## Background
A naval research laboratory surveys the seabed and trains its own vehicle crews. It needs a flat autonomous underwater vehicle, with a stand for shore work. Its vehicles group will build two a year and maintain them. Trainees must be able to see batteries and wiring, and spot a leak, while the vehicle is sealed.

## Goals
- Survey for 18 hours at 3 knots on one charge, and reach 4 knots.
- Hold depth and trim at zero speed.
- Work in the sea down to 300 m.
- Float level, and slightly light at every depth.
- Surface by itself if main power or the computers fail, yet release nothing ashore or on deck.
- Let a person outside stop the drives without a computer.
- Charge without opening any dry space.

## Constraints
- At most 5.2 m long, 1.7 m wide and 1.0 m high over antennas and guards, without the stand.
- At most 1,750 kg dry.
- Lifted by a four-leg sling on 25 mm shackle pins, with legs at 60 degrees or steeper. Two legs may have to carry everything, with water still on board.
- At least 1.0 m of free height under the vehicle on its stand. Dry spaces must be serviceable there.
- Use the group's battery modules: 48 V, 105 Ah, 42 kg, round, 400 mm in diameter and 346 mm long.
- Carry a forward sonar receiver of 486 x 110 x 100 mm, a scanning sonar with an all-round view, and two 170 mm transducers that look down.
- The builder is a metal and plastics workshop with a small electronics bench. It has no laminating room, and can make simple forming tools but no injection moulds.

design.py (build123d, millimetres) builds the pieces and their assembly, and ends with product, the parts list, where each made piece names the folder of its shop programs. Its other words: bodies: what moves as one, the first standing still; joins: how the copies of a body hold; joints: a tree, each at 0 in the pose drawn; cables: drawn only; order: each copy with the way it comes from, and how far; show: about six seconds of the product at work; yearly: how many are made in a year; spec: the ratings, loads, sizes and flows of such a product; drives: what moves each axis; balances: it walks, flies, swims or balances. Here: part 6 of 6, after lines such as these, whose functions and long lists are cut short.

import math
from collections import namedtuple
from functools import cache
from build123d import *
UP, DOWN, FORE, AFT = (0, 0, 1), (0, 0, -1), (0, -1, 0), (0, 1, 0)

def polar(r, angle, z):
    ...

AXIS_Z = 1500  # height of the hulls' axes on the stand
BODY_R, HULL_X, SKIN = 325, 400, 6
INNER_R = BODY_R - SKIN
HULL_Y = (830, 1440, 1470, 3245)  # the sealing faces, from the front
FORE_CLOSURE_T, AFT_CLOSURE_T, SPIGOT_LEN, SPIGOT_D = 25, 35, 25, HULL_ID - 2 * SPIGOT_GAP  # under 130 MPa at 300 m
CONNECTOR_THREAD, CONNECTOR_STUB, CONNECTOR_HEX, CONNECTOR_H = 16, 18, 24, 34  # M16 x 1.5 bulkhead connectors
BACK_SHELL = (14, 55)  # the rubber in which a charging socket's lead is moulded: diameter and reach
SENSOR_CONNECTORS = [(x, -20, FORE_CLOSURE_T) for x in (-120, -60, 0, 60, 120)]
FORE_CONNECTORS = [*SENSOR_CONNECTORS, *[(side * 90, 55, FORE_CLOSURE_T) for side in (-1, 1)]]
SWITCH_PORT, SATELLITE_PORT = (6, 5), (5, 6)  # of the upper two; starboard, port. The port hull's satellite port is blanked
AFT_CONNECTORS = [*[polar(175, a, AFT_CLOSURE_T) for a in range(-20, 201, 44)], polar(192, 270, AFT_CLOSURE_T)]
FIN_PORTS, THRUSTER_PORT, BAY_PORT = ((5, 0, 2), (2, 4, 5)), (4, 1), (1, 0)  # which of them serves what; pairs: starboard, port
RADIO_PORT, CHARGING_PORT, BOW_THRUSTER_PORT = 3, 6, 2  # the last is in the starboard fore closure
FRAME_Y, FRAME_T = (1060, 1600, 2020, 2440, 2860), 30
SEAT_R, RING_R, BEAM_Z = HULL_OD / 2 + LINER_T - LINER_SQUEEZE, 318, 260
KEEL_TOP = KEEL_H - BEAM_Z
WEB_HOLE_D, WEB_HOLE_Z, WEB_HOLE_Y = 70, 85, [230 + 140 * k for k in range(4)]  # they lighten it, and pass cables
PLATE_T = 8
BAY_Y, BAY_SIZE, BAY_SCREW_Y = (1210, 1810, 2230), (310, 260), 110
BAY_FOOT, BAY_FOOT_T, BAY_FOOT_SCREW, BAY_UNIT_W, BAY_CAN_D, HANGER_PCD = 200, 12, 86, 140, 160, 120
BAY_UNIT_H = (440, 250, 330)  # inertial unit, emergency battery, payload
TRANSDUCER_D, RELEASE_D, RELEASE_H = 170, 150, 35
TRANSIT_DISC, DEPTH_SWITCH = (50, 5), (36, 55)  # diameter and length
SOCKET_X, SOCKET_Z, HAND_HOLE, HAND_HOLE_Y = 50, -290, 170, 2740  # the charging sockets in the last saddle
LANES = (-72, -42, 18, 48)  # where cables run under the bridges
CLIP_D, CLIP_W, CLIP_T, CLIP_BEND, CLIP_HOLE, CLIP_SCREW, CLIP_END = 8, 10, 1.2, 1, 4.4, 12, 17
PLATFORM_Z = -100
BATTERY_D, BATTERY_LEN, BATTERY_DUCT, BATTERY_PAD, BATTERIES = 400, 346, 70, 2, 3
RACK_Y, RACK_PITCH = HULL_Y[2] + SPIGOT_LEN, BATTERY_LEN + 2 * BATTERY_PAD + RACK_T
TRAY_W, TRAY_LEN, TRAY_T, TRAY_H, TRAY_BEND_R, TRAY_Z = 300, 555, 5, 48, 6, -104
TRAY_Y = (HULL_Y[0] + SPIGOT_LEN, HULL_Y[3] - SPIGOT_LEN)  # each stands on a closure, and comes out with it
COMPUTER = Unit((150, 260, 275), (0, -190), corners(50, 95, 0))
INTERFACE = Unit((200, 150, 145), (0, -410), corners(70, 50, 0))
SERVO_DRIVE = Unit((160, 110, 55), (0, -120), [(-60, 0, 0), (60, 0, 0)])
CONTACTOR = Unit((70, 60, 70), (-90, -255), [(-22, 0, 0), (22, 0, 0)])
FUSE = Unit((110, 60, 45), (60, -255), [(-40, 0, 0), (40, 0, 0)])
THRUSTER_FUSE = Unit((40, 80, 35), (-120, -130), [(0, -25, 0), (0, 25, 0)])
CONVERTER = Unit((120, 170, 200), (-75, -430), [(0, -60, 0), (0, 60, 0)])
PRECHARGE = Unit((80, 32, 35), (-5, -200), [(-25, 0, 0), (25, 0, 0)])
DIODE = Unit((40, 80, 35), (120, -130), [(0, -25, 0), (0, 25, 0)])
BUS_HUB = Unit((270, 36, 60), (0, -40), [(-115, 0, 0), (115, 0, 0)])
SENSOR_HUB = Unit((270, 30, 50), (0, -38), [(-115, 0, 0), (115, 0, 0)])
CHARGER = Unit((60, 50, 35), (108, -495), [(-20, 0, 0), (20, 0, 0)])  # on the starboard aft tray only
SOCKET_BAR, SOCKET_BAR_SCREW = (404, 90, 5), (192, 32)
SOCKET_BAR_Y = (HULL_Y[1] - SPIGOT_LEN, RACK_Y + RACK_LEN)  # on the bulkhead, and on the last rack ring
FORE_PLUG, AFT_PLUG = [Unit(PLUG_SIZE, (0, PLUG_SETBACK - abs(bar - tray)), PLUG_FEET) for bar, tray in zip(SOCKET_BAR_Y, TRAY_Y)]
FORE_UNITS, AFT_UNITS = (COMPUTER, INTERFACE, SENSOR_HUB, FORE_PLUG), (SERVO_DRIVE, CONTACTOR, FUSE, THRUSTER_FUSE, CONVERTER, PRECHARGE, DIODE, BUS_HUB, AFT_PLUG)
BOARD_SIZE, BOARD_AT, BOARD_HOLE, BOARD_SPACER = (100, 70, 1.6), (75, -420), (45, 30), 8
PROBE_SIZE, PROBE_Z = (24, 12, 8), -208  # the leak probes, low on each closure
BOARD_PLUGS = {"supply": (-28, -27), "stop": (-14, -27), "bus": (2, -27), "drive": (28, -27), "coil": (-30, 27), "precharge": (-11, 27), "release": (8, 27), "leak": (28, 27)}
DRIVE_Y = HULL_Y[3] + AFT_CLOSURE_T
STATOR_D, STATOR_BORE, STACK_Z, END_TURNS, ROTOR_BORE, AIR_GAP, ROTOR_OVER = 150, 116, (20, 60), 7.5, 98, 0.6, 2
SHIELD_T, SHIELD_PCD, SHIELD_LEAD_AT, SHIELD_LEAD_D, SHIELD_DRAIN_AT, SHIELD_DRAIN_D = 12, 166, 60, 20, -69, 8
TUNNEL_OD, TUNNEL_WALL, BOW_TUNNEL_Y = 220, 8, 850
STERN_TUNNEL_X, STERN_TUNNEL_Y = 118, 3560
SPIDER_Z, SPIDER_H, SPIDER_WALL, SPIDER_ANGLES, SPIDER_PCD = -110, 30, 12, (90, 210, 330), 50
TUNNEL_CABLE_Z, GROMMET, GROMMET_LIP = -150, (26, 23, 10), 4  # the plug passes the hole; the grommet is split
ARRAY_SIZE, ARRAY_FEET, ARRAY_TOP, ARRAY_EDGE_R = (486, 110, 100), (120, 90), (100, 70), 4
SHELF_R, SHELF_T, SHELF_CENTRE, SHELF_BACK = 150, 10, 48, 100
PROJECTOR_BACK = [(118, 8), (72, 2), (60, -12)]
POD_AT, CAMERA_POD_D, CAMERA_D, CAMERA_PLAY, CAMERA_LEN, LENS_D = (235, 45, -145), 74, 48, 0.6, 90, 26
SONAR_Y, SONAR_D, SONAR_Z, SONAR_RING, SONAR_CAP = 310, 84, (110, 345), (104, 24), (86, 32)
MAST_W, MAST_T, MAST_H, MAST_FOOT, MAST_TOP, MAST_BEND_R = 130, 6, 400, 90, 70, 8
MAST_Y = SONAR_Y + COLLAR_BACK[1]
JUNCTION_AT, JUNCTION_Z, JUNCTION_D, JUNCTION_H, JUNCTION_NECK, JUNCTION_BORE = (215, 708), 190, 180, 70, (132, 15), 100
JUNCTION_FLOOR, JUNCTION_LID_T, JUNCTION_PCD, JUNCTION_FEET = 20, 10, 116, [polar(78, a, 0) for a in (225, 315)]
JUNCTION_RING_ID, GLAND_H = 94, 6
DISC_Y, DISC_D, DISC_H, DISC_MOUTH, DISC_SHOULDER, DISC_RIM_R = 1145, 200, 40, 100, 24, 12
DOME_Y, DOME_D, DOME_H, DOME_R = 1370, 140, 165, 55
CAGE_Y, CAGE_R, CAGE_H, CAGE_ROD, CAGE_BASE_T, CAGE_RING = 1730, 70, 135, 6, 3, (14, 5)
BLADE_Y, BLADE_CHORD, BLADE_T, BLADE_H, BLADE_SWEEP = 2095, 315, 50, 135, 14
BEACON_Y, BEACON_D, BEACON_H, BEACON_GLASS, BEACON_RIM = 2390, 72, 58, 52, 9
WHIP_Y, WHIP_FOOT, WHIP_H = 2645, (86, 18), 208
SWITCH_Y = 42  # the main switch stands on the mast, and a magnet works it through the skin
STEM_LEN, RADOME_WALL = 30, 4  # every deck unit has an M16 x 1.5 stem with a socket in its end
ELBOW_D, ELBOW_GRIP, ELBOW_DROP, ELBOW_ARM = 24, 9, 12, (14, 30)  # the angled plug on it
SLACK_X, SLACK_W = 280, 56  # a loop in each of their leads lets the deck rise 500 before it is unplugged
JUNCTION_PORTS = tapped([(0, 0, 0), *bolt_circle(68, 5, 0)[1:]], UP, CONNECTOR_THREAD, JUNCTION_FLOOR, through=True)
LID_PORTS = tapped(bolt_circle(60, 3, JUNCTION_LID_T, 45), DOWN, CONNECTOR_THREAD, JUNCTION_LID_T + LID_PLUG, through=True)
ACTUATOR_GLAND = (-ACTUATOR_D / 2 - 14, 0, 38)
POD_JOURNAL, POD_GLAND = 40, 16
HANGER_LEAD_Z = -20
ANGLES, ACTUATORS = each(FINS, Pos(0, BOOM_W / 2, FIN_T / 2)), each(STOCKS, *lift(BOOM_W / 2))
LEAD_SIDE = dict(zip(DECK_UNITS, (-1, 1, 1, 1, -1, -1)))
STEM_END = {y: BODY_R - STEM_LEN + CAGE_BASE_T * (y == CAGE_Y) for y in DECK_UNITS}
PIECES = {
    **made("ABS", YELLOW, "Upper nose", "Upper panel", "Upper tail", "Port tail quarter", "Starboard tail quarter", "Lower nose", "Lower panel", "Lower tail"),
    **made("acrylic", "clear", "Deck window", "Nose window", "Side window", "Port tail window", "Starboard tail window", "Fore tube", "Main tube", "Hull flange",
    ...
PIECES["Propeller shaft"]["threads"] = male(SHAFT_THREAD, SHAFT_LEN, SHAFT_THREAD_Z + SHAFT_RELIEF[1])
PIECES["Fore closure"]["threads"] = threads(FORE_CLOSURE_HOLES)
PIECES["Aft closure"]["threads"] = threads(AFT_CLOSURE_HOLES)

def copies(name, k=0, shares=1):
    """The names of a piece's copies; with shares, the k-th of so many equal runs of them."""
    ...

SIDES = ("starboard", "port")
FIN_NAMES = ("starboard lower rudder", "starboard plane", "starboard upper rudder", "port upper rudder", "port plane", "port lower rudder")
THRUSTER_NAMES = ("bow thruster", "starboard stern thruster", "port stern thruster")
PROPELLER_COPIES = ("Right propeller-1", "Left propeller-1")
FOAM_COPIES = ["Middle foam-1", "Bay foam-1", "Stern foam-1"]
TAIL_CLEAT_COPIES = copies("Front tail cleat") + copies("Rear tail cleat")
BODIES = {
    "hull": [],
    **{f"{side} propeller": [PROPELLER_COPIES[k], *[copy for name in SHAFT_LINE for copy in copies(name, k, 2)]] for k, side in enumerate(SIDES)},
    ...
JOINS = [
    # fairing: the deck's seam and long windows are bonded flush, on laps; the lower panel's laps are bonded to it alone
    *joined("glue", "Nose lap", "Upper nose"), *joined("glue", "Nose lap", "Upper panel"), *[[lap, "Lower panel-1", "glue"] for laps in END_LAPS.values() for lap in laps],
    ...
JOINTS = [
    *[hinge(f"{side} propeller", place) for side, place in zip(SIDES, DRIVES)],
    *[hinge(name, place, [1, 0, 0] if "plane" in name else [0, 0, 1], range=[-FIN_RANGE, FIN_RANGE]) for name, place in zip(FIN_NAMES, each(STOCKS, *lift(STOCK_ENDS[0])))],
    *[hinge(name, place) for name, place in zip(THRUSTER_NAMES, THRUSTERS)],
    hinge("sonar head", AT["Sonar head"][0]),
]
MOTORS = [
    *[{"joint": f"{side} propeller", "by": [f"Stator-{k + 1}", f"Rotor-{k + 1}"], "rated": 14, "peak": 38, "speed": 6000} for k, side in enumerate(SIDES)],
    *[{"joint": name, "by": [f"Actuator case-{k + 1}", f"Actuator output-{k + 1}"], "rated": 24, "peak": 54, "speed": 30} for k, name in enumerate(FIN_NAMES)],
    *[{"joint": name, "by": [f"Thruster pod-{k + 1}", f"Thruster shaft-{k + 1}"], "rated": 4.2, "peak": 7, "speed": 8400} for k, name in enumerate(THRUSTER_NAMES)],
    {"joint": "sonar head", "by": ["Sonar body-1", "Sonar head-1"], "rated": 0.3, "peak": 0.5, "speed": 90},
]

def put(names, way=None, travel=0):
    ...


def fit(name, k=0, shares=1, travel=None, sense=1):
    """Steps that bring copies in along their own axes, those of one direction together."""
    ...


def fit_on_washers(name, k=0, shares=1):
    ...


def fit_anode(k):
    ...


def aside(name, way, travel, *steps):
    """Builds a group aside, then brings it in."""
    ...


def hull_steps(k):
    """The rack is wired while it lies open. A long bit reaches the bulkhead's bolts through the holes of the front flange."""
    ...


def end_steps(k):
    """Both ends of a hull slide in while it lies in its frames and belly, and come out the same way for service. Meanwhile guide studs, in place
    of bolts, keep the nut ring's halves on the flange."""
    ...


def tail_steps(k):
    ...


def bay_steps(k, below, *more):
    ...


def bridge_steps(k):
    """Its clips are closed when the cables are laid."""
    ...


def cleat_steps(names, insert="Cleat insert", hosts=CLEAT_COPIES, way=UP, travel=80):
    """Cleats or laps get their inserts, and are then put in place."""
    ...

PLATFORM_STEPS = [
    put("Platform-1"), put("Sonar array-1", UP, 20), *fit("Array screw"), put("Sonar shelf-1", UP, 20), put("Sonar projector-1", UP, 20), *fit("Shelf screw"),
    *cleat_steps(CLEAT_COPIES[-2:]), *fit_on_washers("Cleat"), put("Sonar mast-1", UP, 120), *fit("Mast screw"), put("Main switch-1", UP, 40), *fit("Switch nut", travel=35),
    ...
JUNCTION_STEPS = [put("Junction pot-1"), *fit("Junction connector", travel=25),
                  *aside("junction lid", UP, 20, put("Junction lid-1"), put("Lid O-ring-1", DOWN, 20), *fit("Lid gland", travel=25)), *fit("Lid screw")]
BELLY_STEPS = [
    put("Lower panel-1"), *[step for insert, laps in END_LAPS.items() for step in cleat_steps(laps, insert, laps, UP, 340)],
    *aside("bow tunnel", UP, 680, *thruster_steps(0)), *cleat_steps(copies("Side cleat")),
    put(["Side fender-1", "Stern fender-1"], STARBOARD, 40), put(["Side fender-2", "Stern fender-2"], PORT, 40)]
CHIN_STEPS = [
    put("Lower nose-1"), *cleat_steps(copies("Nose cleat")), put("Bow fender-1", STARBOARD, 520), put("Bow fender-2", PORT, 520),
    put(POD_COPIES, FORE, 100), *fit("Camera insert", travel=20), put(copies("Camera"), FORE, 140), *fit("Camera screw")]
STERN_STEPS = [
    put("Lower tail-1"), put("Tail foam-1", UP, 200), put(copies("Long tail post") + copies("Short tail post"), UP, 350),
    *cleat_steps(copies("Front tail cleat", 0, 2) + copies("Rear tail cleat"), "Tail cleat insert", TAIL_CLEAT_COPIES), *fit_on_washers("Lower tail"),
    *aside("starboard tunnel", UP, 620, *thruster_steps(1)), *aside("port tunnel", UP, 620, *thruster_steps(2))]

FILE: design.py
COVER_STEPS = [
    {"group": "tail cover", "steps": [put("Upper tail-1"), *cleat_steps(copies("Front tail cleat", 1, 2), "Tail cleat insert", TAIL_CLEAT_COPIES, DOWN, 340), *fit_on_washers("Cover", 2, 3)]},
    {"put": ["@tail cover"], "path": [[0, 0, 60], [0, -600, 210], [0, 0, 300]]}, *fit_on_washers("Cover", 0, 3), *fit_on_washers("Cover", 1, 3),
    *[step for name, side in (("Starboard", -1), ("Port", 1)) for step in (
        {"group": f"{name} quarter", "steps": [put(f"{name} tail quarter-1"), put(f"{name} tail window-1", UP, 280)]},
        {"put": [f"@{name} quarter"], "path": [[0, 0, 25], [side * 60, 0, 0], [0, 0, 420]]})], *fit_on_washers("Quarter")]
UPPER_STEPS = [
    put("Upper panel-1"), put(copies("Nose lap") + copies("Window lap"), DOWN, 340), put("Upper nose-1", FORE, 40), put(["Deck window-1", "Nose window-1"], UP, 280),
    put("Side window-1", (-0.65, 0, 0.76), 180), put("Side window-2", (0.65, 0, 0.76), 180),
    *aside("cage", UP, 20, put("Cage base-1"), put(copies("Cage leg"), UP, 20), put("Cage ring-1", UP, 20)),
    put(["Satellite antenna-1", "Modem transducer-1", "Velocity probe-1", "Radio antenna-1", "Whip antenna-1"], UP, 170), put(["Beacon-1", "Beacon glass-1"], UP, 40),
    *fit("Deck washer", travel=35), *fit("Deck nut", travel=35), put(copies("Antenna plug") + copies("Deck plug"), DOWN, 20),
    put(["Disc radome-1", "Dome radome-1", "Blade radome-1"], UP, 170), *fit("Radome screw", travel=25)]
GUARD_STEPS = [put(copies("Guard ring")), put(copies("Guard rod"), FORE, 20),
               *[step for k in (0, 1) for step in aside(f"link {k + 1}", FORE, 20, put(f"Link sleeve-{k + 1}"), *fit("Guard link", k, 2, 40))],
               *[step for j in range(6) for step in fit("Guard tie", j, 6, 30, -1)]]
VEHICLE_STEPS = [
    put(copies("Saddle")), put(copies("Keel bar"), FORE, 3100), *fit("Keel screw"), *fit_anode(4), *fit_anode(5), *fit("Charging socket", travel=60), *fit("Depth switch", travel=25),
    *fit("Beacon switch", travel=35), put(copies("Liner", 0, 2), UP, 280),
    *bay_steps(0, "Doppler log-1", *fit("Hanger connector", 0, 2, 25)),
    *bay_steps(1, "Weight release-1", put(copies("Weight pin"), DOWN, 50), *fit("Weight pin screw")),
    *bay_steps(2, "Profiler-1", *fit("Hanger connector", 1, 2, 25)),
    put(copies("Foam plate"), UP, 480), *fit("Bay screw"),
    *[{"put": [web], "path": [[inward * 50, 0, 0], [0, 0, 300]]} for web, inward in zip(copies("Keel web"), (1, -1))], *fit("Web screw"),
    put(["Inertial unit-1", "Emergency battery-1", "Payload bottle-1"], UP, 240), *fit("Bay unit screw"), put(FOAM_COPIES, UP, 480),
    *aside("starboard hull", UP, 700, *hull_steps(0)), *aside("port hull", UP, 700, *hull_steps(1)),
    put(copies("Liner", 1, 2), UP, 400), *[step for k in range(len(FRAME_Y)) for step in bridge_steps(k)], *fit("Clamp screw"),
    *[step for k in (0, 1) for step in aside(f"lift rail {k + 1}", UP, 130, put(f"Lift rail-{k + 1}"), put(copies("Lug", k, 2), UP, 40), *fit("Lug screw", k, 2), *fit("Lug nut", k, 2, 30))],
    *fit("Rail screw"),
    *aside("belly", DOWN, 700, *BELLY_STEPS), put(copies("Belly strap"), DOWN, 20), *fit("Skin screw"),
    put("Drop weight-1", DOWN, 90), put(copies("Transit disc"), DOWN, 20), *fit("Transit screw"), put(copies("Trim weight"), DOWN, 80), *fit("Trim screw")]
# All that is opened for service goes on while the vehicle is on its stand.
OUTFIT_STEPS = [
    *end_steps(0), *end_steps(1), *tail_steps(0), *tail_steps(1),
    put(copies("Flap"), AFT, 560), *fit("Stock", travel=280), *fit("Stock pin", travel=40),
    put(copies("Shroud"), AFT, 130), *fit_on_washers("Shroud"), put(copies("Thrust washer"), AFT, 100), *fit("Propeller key", travel=20),
    put(PROPELLER_COPIES, AFT, 100), put(copies("Propeller washer"), AFT, 40), put(copies("Propeller nut"), AFT, 40),
    put(copies("Platform post"), UP, 130), *aside("nose platform", UP, 460, *PLATFORM_STEPS), *fit("Platform screw"), *aside("junction box", UP, 200, *JUNCTION_STEPS), *fit("Junction screw"),
    *aside("chin", DOWN, 420, *CHIN_STEPS), *fit_on_washers("Chin"), *aside("stern", DOWN, 700, *STERN_STEPS), *fit_on_washers("Tail lap"),
    *aside("guard", AFT, 800, *GUARD_STEPS), *fit("Guard screw"),
    *aside("deck", UP, 420, *UPPER_STEPS), *fit_on_washers("Window"), *fit_on_washers("Seam"), *COVER_STEPS]
ORDER = [put(copies("Stand base rail")), put(copies("Stand cross tube", 0, 2), UP, 80), put(copies("Stand post"), UP, 20), put(copies("Stand top rail"), UP, 20),
         put(copies("Stand cross tube", 1, 2), UP, 80), put(copies("Stand pad"), UP, 20), *aside("vehicle", UP, 100, *VEHICLE_STEPS), *OUTFIT_STEPS]


# ---------------------------------------------------------------- cables
# 48 V bus, one in each hull, 80 A at most: three battery modules, 60 A each -> three leads of 2 x 10 mm2 -> aft drawer connector -> fuse box.
#   fuse 100 A -> contactor -> servo drive (50 A, 100 A peak) -> main motor, by 3 x 6 mm2 with the Hall sensors' cores;
#   the precharge unit bridges the contactor for 2 s before it closes, at 2.4 A at most; its mirror contact tells the board of a welded contact;
#   contactor -> thruster fuses, 25 A each -> stern thruster, and in the starboard hull -> both drawer connectors -> bow thruster
#   (own drivers, 16 A, 27 A peak, 2 x 4 mm2; the CAN pair joins at each thruster connector);
#   charging socket behind the hand hole in the belly -> charge connector -> diode -> fuse 25 A: the socket is dead without a charger.
# 24 V rail, 25 A: fuse 20 A -> converter -> supervisor board (own fuse) and bus hub. The hubs' electronic fuses cut a fault before the rail sags:
#   bus hub, 6 A each -> three fin actuators (own drivers and encoders, 2 A, 5 A peak);
#   bus hub, 12 A -> both drawer connectors -> sensor hub, which draws 6.7 A to starboard and 8.1 A to port;
#   sensor hub, 3 A and Ethernet each -> Doppler log, inertial unit, modem, velocity probe, payload, and the junction box for sonars and cameras;
#   sensor hub, 5 A -> computer -> interface unit. The link between the two sensor hubs is Ethernet alone.
# A drawer connector uses 10 of its 12 power contacts at most: three batteries, the 24 V feed, and bow thruster or payload.
# 50 ohm coax: starboard interface unit -> fore coax connector -> GNSS antenna, with its 5 V; each interface unit -> both drawer connectors ->
#   aft coax connector -> whip (starboard) or WLAN antenna (port).
# CAN: computer -> bow thruster; computer -> interface unit -> supervisor board -> bus hub -> servo drive, stern thruster and fin actuators.
# 24 V emergency rail, 1 A: starboard fuse box, 3 A -> emergency charger -> bay connector -> emergency battery, which is so kept full;
#   emergency battery -> beacon switch, which a magnet works through the belly -> beacon; emergency battery -> depth switch -> release coil.
#   The starboard supervisor board reads the battery's voltage, forbids a dive if it is low, and keeps the release timer from running out.
#   The depth switch is open above 3 m of depth, so nothing drops the weight ashore, on deck or under the crane.
# Stop: the magnetic main switch has two poles and a lead for each hull -> switch connector -> both drawer connectors, past the computers.
#   One pole -> the converter's enable input; the other -> the board's stop socket, in series with the contactor and precharge coils, which a
#   leak, a low bus or a silent computer also drops. The drives have no brakes.
# Each hull has a leak probe at both ends; that at the bow reaches the board by a core of the bus cable.
def cable(d, colour, *route, x=0, bend=3.3):
    """Straight runs between corners that are bent to so many diameters. The route counts from x and from the height of the hulls' axes."""
    spots = [Vector(spot) + Vector(x, 0, AXIS_Z) for spot in route]
    runs = [(b - a).normalized() for a, b in zip(spots, spots[1:])]
    points = [(spots[0], runs[0])]
    for corner, before, after in zip(spots[1:], runs, runs[1:]):
        back = bend * d * math.tan(math.radians(before.get_angle(after)) / 2)
        points += [(corner - before * back, before), (corner + after * back, after)]
    points.append((spots[-1], runs[-1]))
    return {"d": d, "finish": f"{colour} plastic", "through": [["hull", [round(v, 2) for v in spot], [round(v, 4) for v in run]] for spot, run in points]}


def at_y(x, z, *ys):
    return [(x, y, z) for y in ys]


def at_z(x, y, *zs):
    return [(x, y, z) for z in zs]


def on_top(case, x=0, y=0):
    """A terminal on top of a case."""
    middle = TRAY_Y[0] - case.at[1] if case in FORE_UNITS else TRAY_Y[1] + case.at[1]
    return (case.at[0] + x, middle + y, TRAY_Z + case.size[2])


def on_unit(case, side, x=0, height=None):
    """A terminal on the front (-1) or the back (1) of a case."""
    return (*on_top(case, x, side * case.size[1] / 2)[:2], TRAY_Z + (height or case.size[2] / 2))


def on_flank(case, side, z):
    return (*on_top(case, side * case.size[0] / 2)[:2], z)


def hop(start, end, z):
    """Up from one terminal, across at z, and down to another."""
    return [start, (*start[:2], z), (*end[:2], z), end]


def into(spot, way, run):
    """The last straight of a route that arrives along way."""
    return [tuple(Vector(spot) - Vector(way) * run), spot]


def plug(name, rise):
    x, y = BOARD_PLUGS[name]
    return into((BOARD_AT[0] + x, TRAY_Y[1] + BOARD_AT[1] + y, TRAY_Z + BOARD_SPACER + BOARD_SIZE[2]), DOWN, rise)


FORE_TIP, FORE_STUB = [HULL_Y[0] - FORE_CLOSURE_T + reach for reach in (-CONNECTOR_H, CONNECTOR_STUB)]
AFT_TIP, AFT_STUB = DRIVE_Y + CONNECTOR_H, DRIVE_Y - CONNECTOR_STUB
AFT_PORT = [(-x, z) for x, z, _ in AFT_CONNECTORS]  # x and z, from starboard low over the top to port low, and at the bottom
PAST_TRAY_X, WAY_SHARE = TRAY_W / 2 + 18, (2.5, -4.5)  # power and CAN lie side by side in a thruster connector's wire way
PAIR = 3.5  # two leads of one connector or switch lie so far from its axis
FUSE_Y = TRAY_Y[1] + FUSE.at[1]
TRUNK_Z, KEEL_RUN_Z = BEAM_Z - CLIP_T - CLIP_D / 2, KEEL_TOP + HANGER_LEAD_Z


def duct(angle, r=21):
    return polar(r, angle, 0)[:2]


def rack_routes(k):
    """From the batteries to the aft socket, and from socket to socket through the duct."""
    fore_y, aft_y = SOCKET_BAR_Y[0] - SOCKET_BAR[2], SOCKET_BAR_Y[1] + SOCKET_BAR[2]
    through = [(5, "violet", duct(303, 29)), (7, "red", duct(165)), (5, "black", duct(130, 27)), (5, "yellow", duct(30, 24)), (6, "blue", duct(270, 24)) if k else (8, "orange", duct(270, 24))]
    routes = [(d, colour, *at_y(*spot, fore_y, aft_y)) for d, colour, spot in through]
    for j, angle in enumerate((210, 90, 330)):
        terminal_y, wall = RACK_Y + (j + 0.7) * RACK_PITCH, duct(angle, BATTERY_DUCT / 2)
        routes.append((12, "orange", (wall[0], terminal_y, wall[1]), *at_y(*duct(angle, 18), terminal_y + 40, aft_y)))
    return routes


def to_sensor_hub(terminal, x, z):
    """From the top of the fore drawer plug, over the interface unit at z and past the computer at x."""
    start, end = on_top(FORE_PLUG, terminal), on_unit(SENSOR_HUB, 1, x)
    return [start, (*start[:2], z), *at_y(x, z, on_unit(COMPUTER, 1)[1] + 40, end[1] + 40), (x, end[1] + 40, end[2]), end]


def fore_tray_routes(k):
    fore_y, plug_y, front = TRAY_Y[0], on_top(FORE_PLUG)[1], on_unit(COMPUTER, -1)[1]
    (switch_x, switch_z, _), (coax_x, coax_z, _) = FORE_CONNECTORS[SWITCH_PORT[k]], FORE_CONNECTORS[SATELLITE_PORT[k]]
    routes = [
        (7, "red", *to_sensor_hub(-45, -105, 112)),
        (7, "red", *into(on_unit(SENSOR_HUB, 1, 105), FORE, 60)[::-1], (COMPUTER.size[0] / 2, *into(on_unit(SENSOR_HUB, 1), FORE, 60)[0][1:])),
        (5, "yellow", *at_y(switch_x, switch_z, FORE_STUB, plug_y), (switch_x, plug_y, 10), on_flank(FORE_PLUG, math.copysign(1, switch_x), 10)),
        (8, "blue", on_unit(COMPUTER, 1, 60, INTERFACE.size[2] + 50), *into(on_top(INTERFACE, 60, -30), DOWN, 50)),
        (5, "violet", *hop(on_top(FORE_PLUG, 25), on_top(INTERFACE, 25, 40), 75)),
        (5, "black", *hop(on_top(FORE_PLUG, -22), on_top(INTERFACE, -22, 40), 75)),
        (4, "blue", *at_y(0, PROBE_Z, fore_y + PROBE_SIZE[2], fore_y + 45), *at_y(40, -160, fore_y + 145, plug_y - 110), (PAST_TRAY_X, plug_y - 30, -118),
         (PAST_TRAY_X, plug_y, -60), on_flank(FORE_PLUG, 1, -60))]
    if k:  # to the payload
        routes.append((6, "blue", *to_sensor_hub(0, -120, 125)))
    else:  # from the satellite antenna
        routes.append((5, "black", *at_y(coax_x, coax_z, FORE_STUB, front + 100), *into(on_unit(INTERFACE, -1, coax_x, 110), AFT, 60)))
    for port, (x, z, _) in enumerate(SENSOR_CONNECTORS):
        if (k, port) == (0, BOW_THRUSTER_PORT):
            power_x, bus_x = [x + share for share in WAY_SHARE]
            routes += [(8, "orange", *hop(on_top(FORE_PLUG, power_x), (power_x, front - 30, z), 184), (power_x, FORE_STUB, z)), (4, "violet", *at_y(bus_x, z, front, FORE_STUB))]
        else:
            routes.append((7, "black", *at_y(x, z, FORE_STUB, on_top(SENSOR_HUB)[1]), on_top(SENSOR_HUB, x)))
    return routes


def from_hub(x, z):
    """To the aft connector at x and z."""
    _, y, top = on_top(BUS_HUB)
    start = [on_flank(BUS_HUB, math.copysign(1, x), z)] if z < top else at_z(0.75 * x, y, top, top + 30)
    return [*start, *at_y(x, z, y, AFT_STUB)]


def aft_tray_routes(k):
    aft_y, (thruster_x, thruster_z), bay = TRAY_Y[1], AFT_PORT[THRUSTER_PORT[k]], AFT_PORT[BAY_PORT[k]]
    plug_y, diode = on_unit(AFT_PLUG, 1)[1], on_flank(DIODE, 1, TRAY_Z + 20)
    routes = [(12, "orange", *at_y(30 + 22 * j, 30, plug_y, plug_y + 40), *at_y(FUSE.at[0] + 25 * j, 30, plug_y + 100, FUSE_Y), on_top(FUSE, 25 * j)) for j in (-1, 0, 1)]
    routes += [
        (16, "orange", on_flank(FUSE, -1, TRAY_Z + 20), on_flank(CONTACTOR, 1, TRAY_Z + 20)),
        (16, "orange", on_unit(CONTACTOR, 1, 20, 25), on_unit(SERVO_DRIVE, -1, CONTACTOR.at[0] + 20, 25)),
        (4, "orange", on_unit(FUSE, 1, -40, 20), on_unit(PRECHARGE, -1, 25, 20)),
        (4, "orange", on_unit(PRECHARGE, 1, -25, 20), on_unit(SERVO_DRIVE, -1, -30, 20)),
        (12, "orange", *into(on_top(SERVO_DRIVE, 8), DOWN, 112)[::-1], *at_y(0, SHIELD_LEAD_AT + 3, aft_y - 20, DRIVE_Y + STACK_Z[0] - END_TURNS)),
        (10, "orange", on_unit(CONTACTOR, 1, -20, 18), on_unit(THRUSTER_FUSE, -1, 10, 18)),
        (8, "orange", *into(on_top(THRUSTER_FUSE, 0, 15), DOWN, 195)[::-1], *at_y(thruster_x, thruster_z + WAY_SHARE[0], aft_y - 40, AFT_STUB)),
        (8, "orange", *at_y(*AFT_PORT[CHARGING_PORT], AFT_STUB, aft_y - 35), (PAST_TRAY_X, aft_y - 60, -122), (PAST_TRAY_X, *diode[1:]), diode),
        (8, "orange", on_unit(DIODE, -1, -12, 20), on_unit(FUSE, 1, 48, 20)),
        (6, "red", *into(on_unit(FUSE, -1, -30), AFT, 22)[::-1], *into(on_unit(CONVERTER, 1, 40, 20), FORE, 22)),
        (5, "red", (CONVERTER.at[0] + CONVERTER.size[0] / 2, *plug("supply", 50)[0][1:]), *plug("supply", 50)),
        (7, "red", *hop(on_top(BUS_HUB, -70), on_top(AFT_PLUG, -45), 135)),
        (4, "yellow", *hop(on_top(AFT_PLUG, -25), on_top(CONVERTER, 52, -60), 115)),
        (4, "yellow", *plug("stop", 95)[::-1], (plug("stop", 95)[0][0], plug_y + 50, plug("stop", 95)[0][2]), *at_y(35, 0, plug_y + 20, plug_y)),
        (7, "red", on_unit(CONVERTER, 1, -15, BUS_HUB.size[2] + 85), *into(on_top(BUS_HUB, CONVERTER.at[0] - 15), DOWN, 85)),
        (4, "red", *plug("coil", 85)[::-1], *into(on_top(CONTACTOR, 20), DOWN, 25)),
        (4, "red", *plug("precharge", 55)[::-1], (12, FUSE_Y - 65, -40), *into(on_top(PRECHARGE, 17), DOWN, 29)),
        (4, "blue", *plug("leak", 30)[::-1], *at_z(PAST_TRAY_X, FUSE_Y - 115, -64, -122), *at_y(40, -165, FUSE_Y - 115, FUSE_Y), *at_y(0, PROBE_Z, FUSE_Y + 115, aft_y - PROBE_SIZE[2])),
        (5, "violet", *plug("bus", 70)[::-1], *at_y(50, -24, plug_y + 25, plug_y)),
        (5, "violet", *plug("drive", 40)[::-1], *at_y(128, -50, FUSE_Y - 130, FUSE_Y + 35), *into(on_top(BUS_HUB, 45), DOWN, 35)),
        (5, "violet", *hop(on_top(BUS_HUB, -25), on_top(SERVO_DRIVE, -25, 25), -15)),
        (4, "violet", *from_hub(thruster_x, thruster_z + WAY_SHARE[1])),
        *[(6, "red", *from_hub(*AFT_PORT[port])) for port in FIN_PORTS[k]],
        (5, "black", *at_y(*AFT_PORT[RADIO_PORT], AFT_STUB, plug_y + 100), *into(on_top(AFT_PLUG, 30), DOWN, 70))]
    if k:  # to the payload
        return [*routes, (6, "blue", *at_y(-5, 10, plug_y, FUSE_Y), (bay[0], aft_y - 150, -10), *at_y(*bay, aft_y - 70, AFT_STUB))]
    return [*routes, (8, "orange", *into(on_top(THRUSTER_FUSE, 0, -20), DOWN, 45)[::-1], *at_y(-5, -24, FUSE_Y + 45, plug_y)),  # to the bow thruster
            (4, "green", *plug("release", 80)[::-1], (115, FUSE_Y - 90, 70), *at_y(bay[0] - PAIR, bay[1], aft_y - 40, AFT_STUB)),  # these three serve the emergency battery
            (4, "red", *into(on_unit(FUSE, -1, 45, 35), AFT, 20)[::-1], (120, FUSE_Y - 100, -25), *into(on_top(CHARGER, 12, 12), DOWN, 44)),
            (4, "red", *into(on_top(CHARGER, 20, -12), DOWN, 110)[::-1], (130, FUSE_Y - 90, 70), *at_y(bay[0] + PAIR, bay[1], aft_y - 40, AFT_STUB))]


def inside_cables(k):
    """The wiring in a hull; only the drawer connectors join a tray's to the rack's."""
    return [cable(*route, x=(2 * k - 1) * HULL_X) for route in rack_routes(k) + fore_tray_routes(k) + aft_tray_routes(k)]


def tail_cables(k):
    """Fin actuators, stern thruster and charging socket of one side."""
    side = 2 * k - 1
    x, routes = side * HULL_X, []
    for case, port in zip(ACTUATORS[3 * k:], FIN_PORTS[k]):
        gland, corner = [(case * Pos(ACTUATOR_GLAND) * Pos(-out, 0, 0)).position - Vector(x, 0, AXIS_Z) for out in (0, 26)]
        routes.append((7, "black", *at_y(*AFT_PORT[port], AFT_TIP, AFT_TIP + 40), (corner.X, AFT_TIP + 150, corner.Z), corner, gland))
    tunnel = side * STERN_TUNNEL_X - x
    routes.append((10, "orange", *at_y(*AFT_PORT[THRUSTER_PORT[k]], AFT_TIP, AFT_TIP + 45), *at_y(tunnel, TUNNEL_CABLE_Z, AFT_TIP + 85, STERN_TUNNEL_Y), (tunnel, STERN_TUNNEL_Y, POD_TAIL)))
    socket = side * SOCKET_X - x
    routes.append((8, "orange", *at_y(*AFT_PORT[CHARGING_PORT], AFT_TIP, AFT_TIP + 45), (socket, AFT_TIP + 45, -250),
                   *at_y(socket, SOCKET_Z, AFT_TIP - 100, FRAME_Y[-1] - FRAME_T / 2 + BACK_SHELL[1])))
    return [cable(*route, x=x) for route in routes]


def from_aft(k, port, *route):
    """Leaves an aft connector and turns back between the hulls."""
    x, z = AFT_PORT[port]
    return [*at_y((2 * k - 1) * HULL_X + x, z, AFT_TIP, AFT_TIP + 45), *route]


def from_fore(x, run, *route):
    return [*at_y(x, FORE_CONNECTORS[0][1], FORE_TIP, FORE_TIP - run), *route]


def from_upper(k, port, run, *route):
    """Leaves one of the upper connectors of a fore closure."""
    x, z, _ = FORE_CONNECTORS[port[k]]
    return [*at_y((2 * k - 1) * HULL_X + x, z, FORE_TIP, FORE_TIP - run), *route]


def to_main_switch(side):
    return at_z(side * PAIR, MAST_Y + SWITCH_Y, 200, PLATFORM_Z + MAST_H - STEM_LEN)


def from_beacon_switch(side, run, *route):
    end = FRAME_Y[2] - FRAME_T / 2 + STEM_LEN
    return [*at_y(SOCKET_X + side * PAIR, SOCKET_Z, end, end + run), (SOCKET_X + side * PAIR, end + run, -190), *route]


def slack_loop(x, y, side):
    """Out under the deck from x, ahead of a deck unit (-1) or astern of it (1), and back to its plug."""
    out, z = LEAD_SIDE[y], STEM_END[y] - ELBOW_DROP
    return [(x, y + side * SLACK_W, z), *at_y(out * SLACK_X, z, y + side * SLACK_W, y), (out * ELBOW_ARM[1], y, z)]


def to_stem(x, y, side):
    """Along the lane at x, and up into a deck unit's loop."""
    return [(x, y + side * (SLACK_W + 50), TRUNK_Z), *slack_loop(x, y, side)]


def from_lid(port, *route):
    x, y, _ = Vector(LID_PORTS[port].at) + Vector(JUNCTION_AT)
    return [*at_z(x, y, JUNCTION_Z + JUNCTION_H + JUNCTION_LID_T + GLAND_H, INNER_R - 5), *route]


def from_pot(port, drop, *route):
    x, y, _ = Vector(JUNCTION_PORTS[port].at) + Vector(JUNCTION_AT)
    return [*at_z(x, y, JUNCTION_Z - CONNECTOR_H, JUNCTION_Z - CONNECTOR_H - drop), *route]


def splice(gland, port, aside):
    """A lead inside the junction box."""
    (x0, y0, _), (x1, y1, _) = [Vector(hole.at) + Vector(JUNCTION_AT) for hole in (LID_PORTS[gland], JUNCTION_PORTS[port])]
    top, bottom = JUNCTION_Z + JUNCTION_H + JUNCTION_LID_T - CONNECTOR_STUB, JUNCTION_Z + CONNECTOR_STUB
    return cable(3, "black", *at_z(x0 + aside, y0, top, top - 11), *at_z(x1, y1, bottom + 10, bottom))


def under_plate(y, reach):
    """From the back of the can on a bay plate, round the plate's edge, to the unit that hangs under it."""
    edge = y + BAY_SIZE[1] / 2 + 30
    return [*at_y(0, -150, y + BAY_CAN_D / 2, edge), *at_y(0, KEEL_RUN_Z, edge, y + reach)]


POD_TAIL, SWITCH_TOP = SPIDER_Z + SPIDER_H - POD_GLAND, SOCKET_Z + DEPTH_SWITCH[0] / 2
BAY_TOP = [KEEL_TOP + PLATE_T + height for height in BAY_UNIT_H]
INERTIAL_FRONT, CAMERA_BACK, HANGER_TIP = BAY_Y[0] - BAY_UNIT_W / 2, POD_AT[1] + CAMERA_LEN, TRANSDUCER_D / 2 + CONNECTOR_H
CABLES = [
    *inside_cables(0), *inside_cables(1), *tail_cables(0), *tail_cables(1),
    # between the hulls, from astern: whip, radio, emergency battery, payload; then beacon, release and profiler
    cable(CLIP_D, "black", *from_aft(0, RADIO_PORT, (-230, AFT_TIP + 45, 275), (LANES[1], AFT_TIP + 45, 275), (LANES[1], AFT_TIP - 120, TRUNK_Z), *to_stem(LANES[1], WHIP_Y, 1))),
    cable(CLIP_D, "black", *from_aft(1, RADIO_PORT, (360, AFT_TIP + 45, TRUNK_Z), (LANES[2], AFT_TIP + 45, TRUNK_Z), *to_stem(LANES[2], BLADE_Y, 1))),
    cable(CLIP_D, "green", *from_aft(0, BAY_PORT[0], (-470, AFT_TIP + 45, 200), (-300, AFT_TIP + 70, TRUNK_Z), *at_y(LANES[0], TRUNK_Z, AFT_TIP + 70, BAY_Y[1] + 40),
                                     *at_z(0, BAY_Y[1] - 30, 190, BAY_TOP[1]))),
    cable(CLIP_D, "blue", *from_aft(1, BAY_PORT[1], (140, AFT_TIP + 45, 60), (140, AFT_TIP - 10, TRUNK_Z), *at_y(LANES[3], TRUNK_Z, AFT_TIP - 220, BAY_Y[2] + 160), *at_z(0, BAY_Y[2], 190, BAY_TOP[2]))),
    cable(6, "red", *from_beacon_switch(-1, 30, (20, FRAME_Y[2] - 50, -110), *at_y(0, -110, FRAME_Y[2] - 90, BAY_Y[1] + BAY_CAN_D / 2))),
    cable(CLIP_D, "red", *from_beacon_switch(1, 40, (LANES[1], FRAME_Y[2] - 70, 150), (LANES[1], FRAME_Y[2] - 70, TRUNK_Z), *to_stem(LANES[1], BEACON_Y, -1))),
    cable(6, "red", *at_y(0, -150, BAY_Y[1] + BAY_CAN_D / 2, FRAME_Y[2] - 70), *at_z(-SOCKET_X, FRAME_Y[2] + 60, -150, SWITCH_TOP)),
    cable(6, "red", *at_z(-SOCKET_X, FRAME_Y[2] + 38, SWITCH_TOP, KEEL_RUN_Z), *at_y(0, KEEL_RUN_Z, FRAME_Y[2] - 45, BAY_Y[1] + RELEASE_D / 2)),

    cable(8, "blue", *under_plate(BAY_Y[2], HANGER_TIP)),
    # from ahead: link between the hulls, bow thruster, Doppler log, inertial unit, satellite antenna, modem, velocity probe, main switch
    cable(12, "red", *from_fore(-280, 60, (-150, 640, 60), (60, 700, 20), (215, 700, 20), *from_fore(280, 60)[::-1])),
    cable(10, "orange", *from_fore(-400, 75, (0, 620, -20), *at_y(0, TUNNEL_CABLE_Z, 620, BOW_TUNNEL_Y), (0, BOW_TUNNEL_Y, POD_TAIL))),
    cable(7, "green", *from_fore(-460, 27, (-460, 744, -190), *at_y(-140, -190, 770, 900), (-140, 985, -145), (-70, 985, -145), *at_y(0, KEEL_RUN_Z, 1020, BAY_Y[0] - HANGER_TIP))),
    cable(8, "red", *from_fore(-520, 36, (-520, 735, 150), *at_y(-135, 200, 735, 1000), *at_y(-30, 170, 1090, INERTIAL_FRONT))),
    cable(CLIP_D, "black", *from_upper(0, SATELLITE_PORT, 55, (-490, 716, 180), *at_y(-150, 225, 716, 940), *at_y(LANES[0], TRUNK_Z, FRAME_Y[0] - 50, DISC_Y),
                                       *slack_loop(LANES[0], DISC_Y, 1))),
    cable(CLIP_D, "black", *from_fore(460, 30, (460, 741, 285), (330, 785, 285), (135, 792, 285), (140, 920, TRUNK_Z), (LANES[2], FRAME_Y[0] - 50, TRUNK_Z), *to_stem(LANES[2], DOME_Y, -1))),
    cable(CLIP_D, "black", *from_fore(520, 28, (520, 743, 270), (340, 788, 272), (165, 796, 272), (165, 935, TRUNK_Z), (LANES[3], FRAME_Y[0] - 35, TRUNK_Z),
                                      *to_stem(LANES[3], CAGE_Y, -1))),
    cable(6, "black", *from_upper(0, SWITCH_PORT, 95, (-200, 676, 140), (-40, 520, 110), *to_main_switch(-1))),
    cable(6, "black", *from_upper(1, SWITCH_PORT, 40, (310, 700, 130), (310, 610, 170), (100, 500, 170), *to_main_switch(1))),
    # the junction box: up to both hulls, and down to array, projector, scanning sonar and cameras
    *[splice(gland, port, aside) for gland, ports in enumerate(((0, 1), (2, 3), (4,))) for port, aside in zip(ports, (-2, 2))],
    cable(9, "red", *from_lid(0, (150, 790, 305), (95, 735, 200), (20, 720, 120), (-200, 715, 110), *from_fore(-340, 65)[::-1])),
    cable(8, "green", *from_lid(1, (150, 640, 300), (125, 590, 150), (300, 600, 20), *from_fore(340, 70)[::-1])),
    cable(9, "yellow", *from_lid(2, (235, 600, 305), (235, 590, 130), (330, 690, 60), *from_fore(400, 60)[::-1])),
    cable(9, "green", *from_pot(0, 90, (215, 620, -60), (90, 590, -80), (-110, 520, -80), *at_y(-110, -50, 300, ARRAY_SIZE[1])), bend=5),
    cable(11, "red", *from_pot(2, 70, (-20, 560, 190), (-115, 450, 170), (-100, 340, 70), *at_y(0, SHELF_T + 14, 180, PROJECTOR_BACK[-1][1]))),
    cable(9, "yellow", *from_pot(3, 105, (90, 690, 60), (0, 480, 30), *at_z(0, SONAR_Y, 30, SONAR_Z[0] - 20))),
    cable(10, "#5a6a94", *from_pot(1, 80, (60, 670, 110), (-150, 470, 210), (-205, 290, 160), (-190, 210, 20), (-30, 220, -60), (-30, WEB_HOLE_Y[0], -185), *at_y(-POD_AT[0], POD_AT[2], WEB_HOLE_Y[0], CAMERA_BACK))),
    cable(10, "#5a6a94", *from_pot(4, 45, (215, 600, 60), (60, 560, -20), (60, 560, -165), *at_y(POD_AT[0], POD_AT[2], 420, CAMERA_BACK))),
]
PROPELLER_JOINTS = [f"{side} propeller" for side in SIDES]
RUDDERS, PLANES = [name for name in FIN_NAMES if "rudder" in name], [name for name in FIN_NAMES if "plane" in name]


def scene(seconds, hover, ahead, rudder, plane, scan):
    return {"seconds": seconds, "steady": True, "move": {**dict.fromkeys(THRUSTER_NAMES, 360 * hover), PROPELLER_JOINTS[0]: -360 * ahead, PROPELLER_JOINTS[1]: 360 * ahead,
                                                         **dict.fromkeys(RUDDERS, rudder), **dict.fromkeys(PLANES, plane), "sonar head": scan}}


product = {
    "name": "Flatfish autonomous underwater vehicle",
    "yearly": 2,
    "pieces": PIECES,
    "bodies": BODIES,
    "joins": JOINS,
    "joints": JOINTS,
    "drives": MOTORS,
    "balances": True,
    "cables": CABLES,
    "order": ORDER,
    "show": [scene(1.2, -3, 0, 0, 0, 90), scene(1.2, -5, 2, 0, -25, 180), scene(1.2, -5, 5, 28, 0, 270), scene(1.5, -5, 9, -28, 0, 400), scene(1.2, -2, 12, 0, 25, 500), scene(0.8, 0, 13, 0, 0, 560)],
    "spec": {"grams": 1580000, "volts": 48, "watts": 6300, "ip": 68, "run_hours": 18,
             "loads": [{"on": "Lug-1", "newtons": 13300, "way": (0.25, 0.43, 0.87)}, {"on": "Left propeller-1", "newtons": 350, "way": FORE}, {"on": "Flap-5", "newtons": 180, "way": UP},
                       {"on": "Thruster propeller-1", "newtons": 190, "way": DOWN}, {"joint": "port propeller", "newton_metres": 14}, {"joint": "port plane", "newton_metres": 24},
                       {"in": "Main tube-1", "bar": 30}]},  # the sea at 300 m, which presses from outside
}
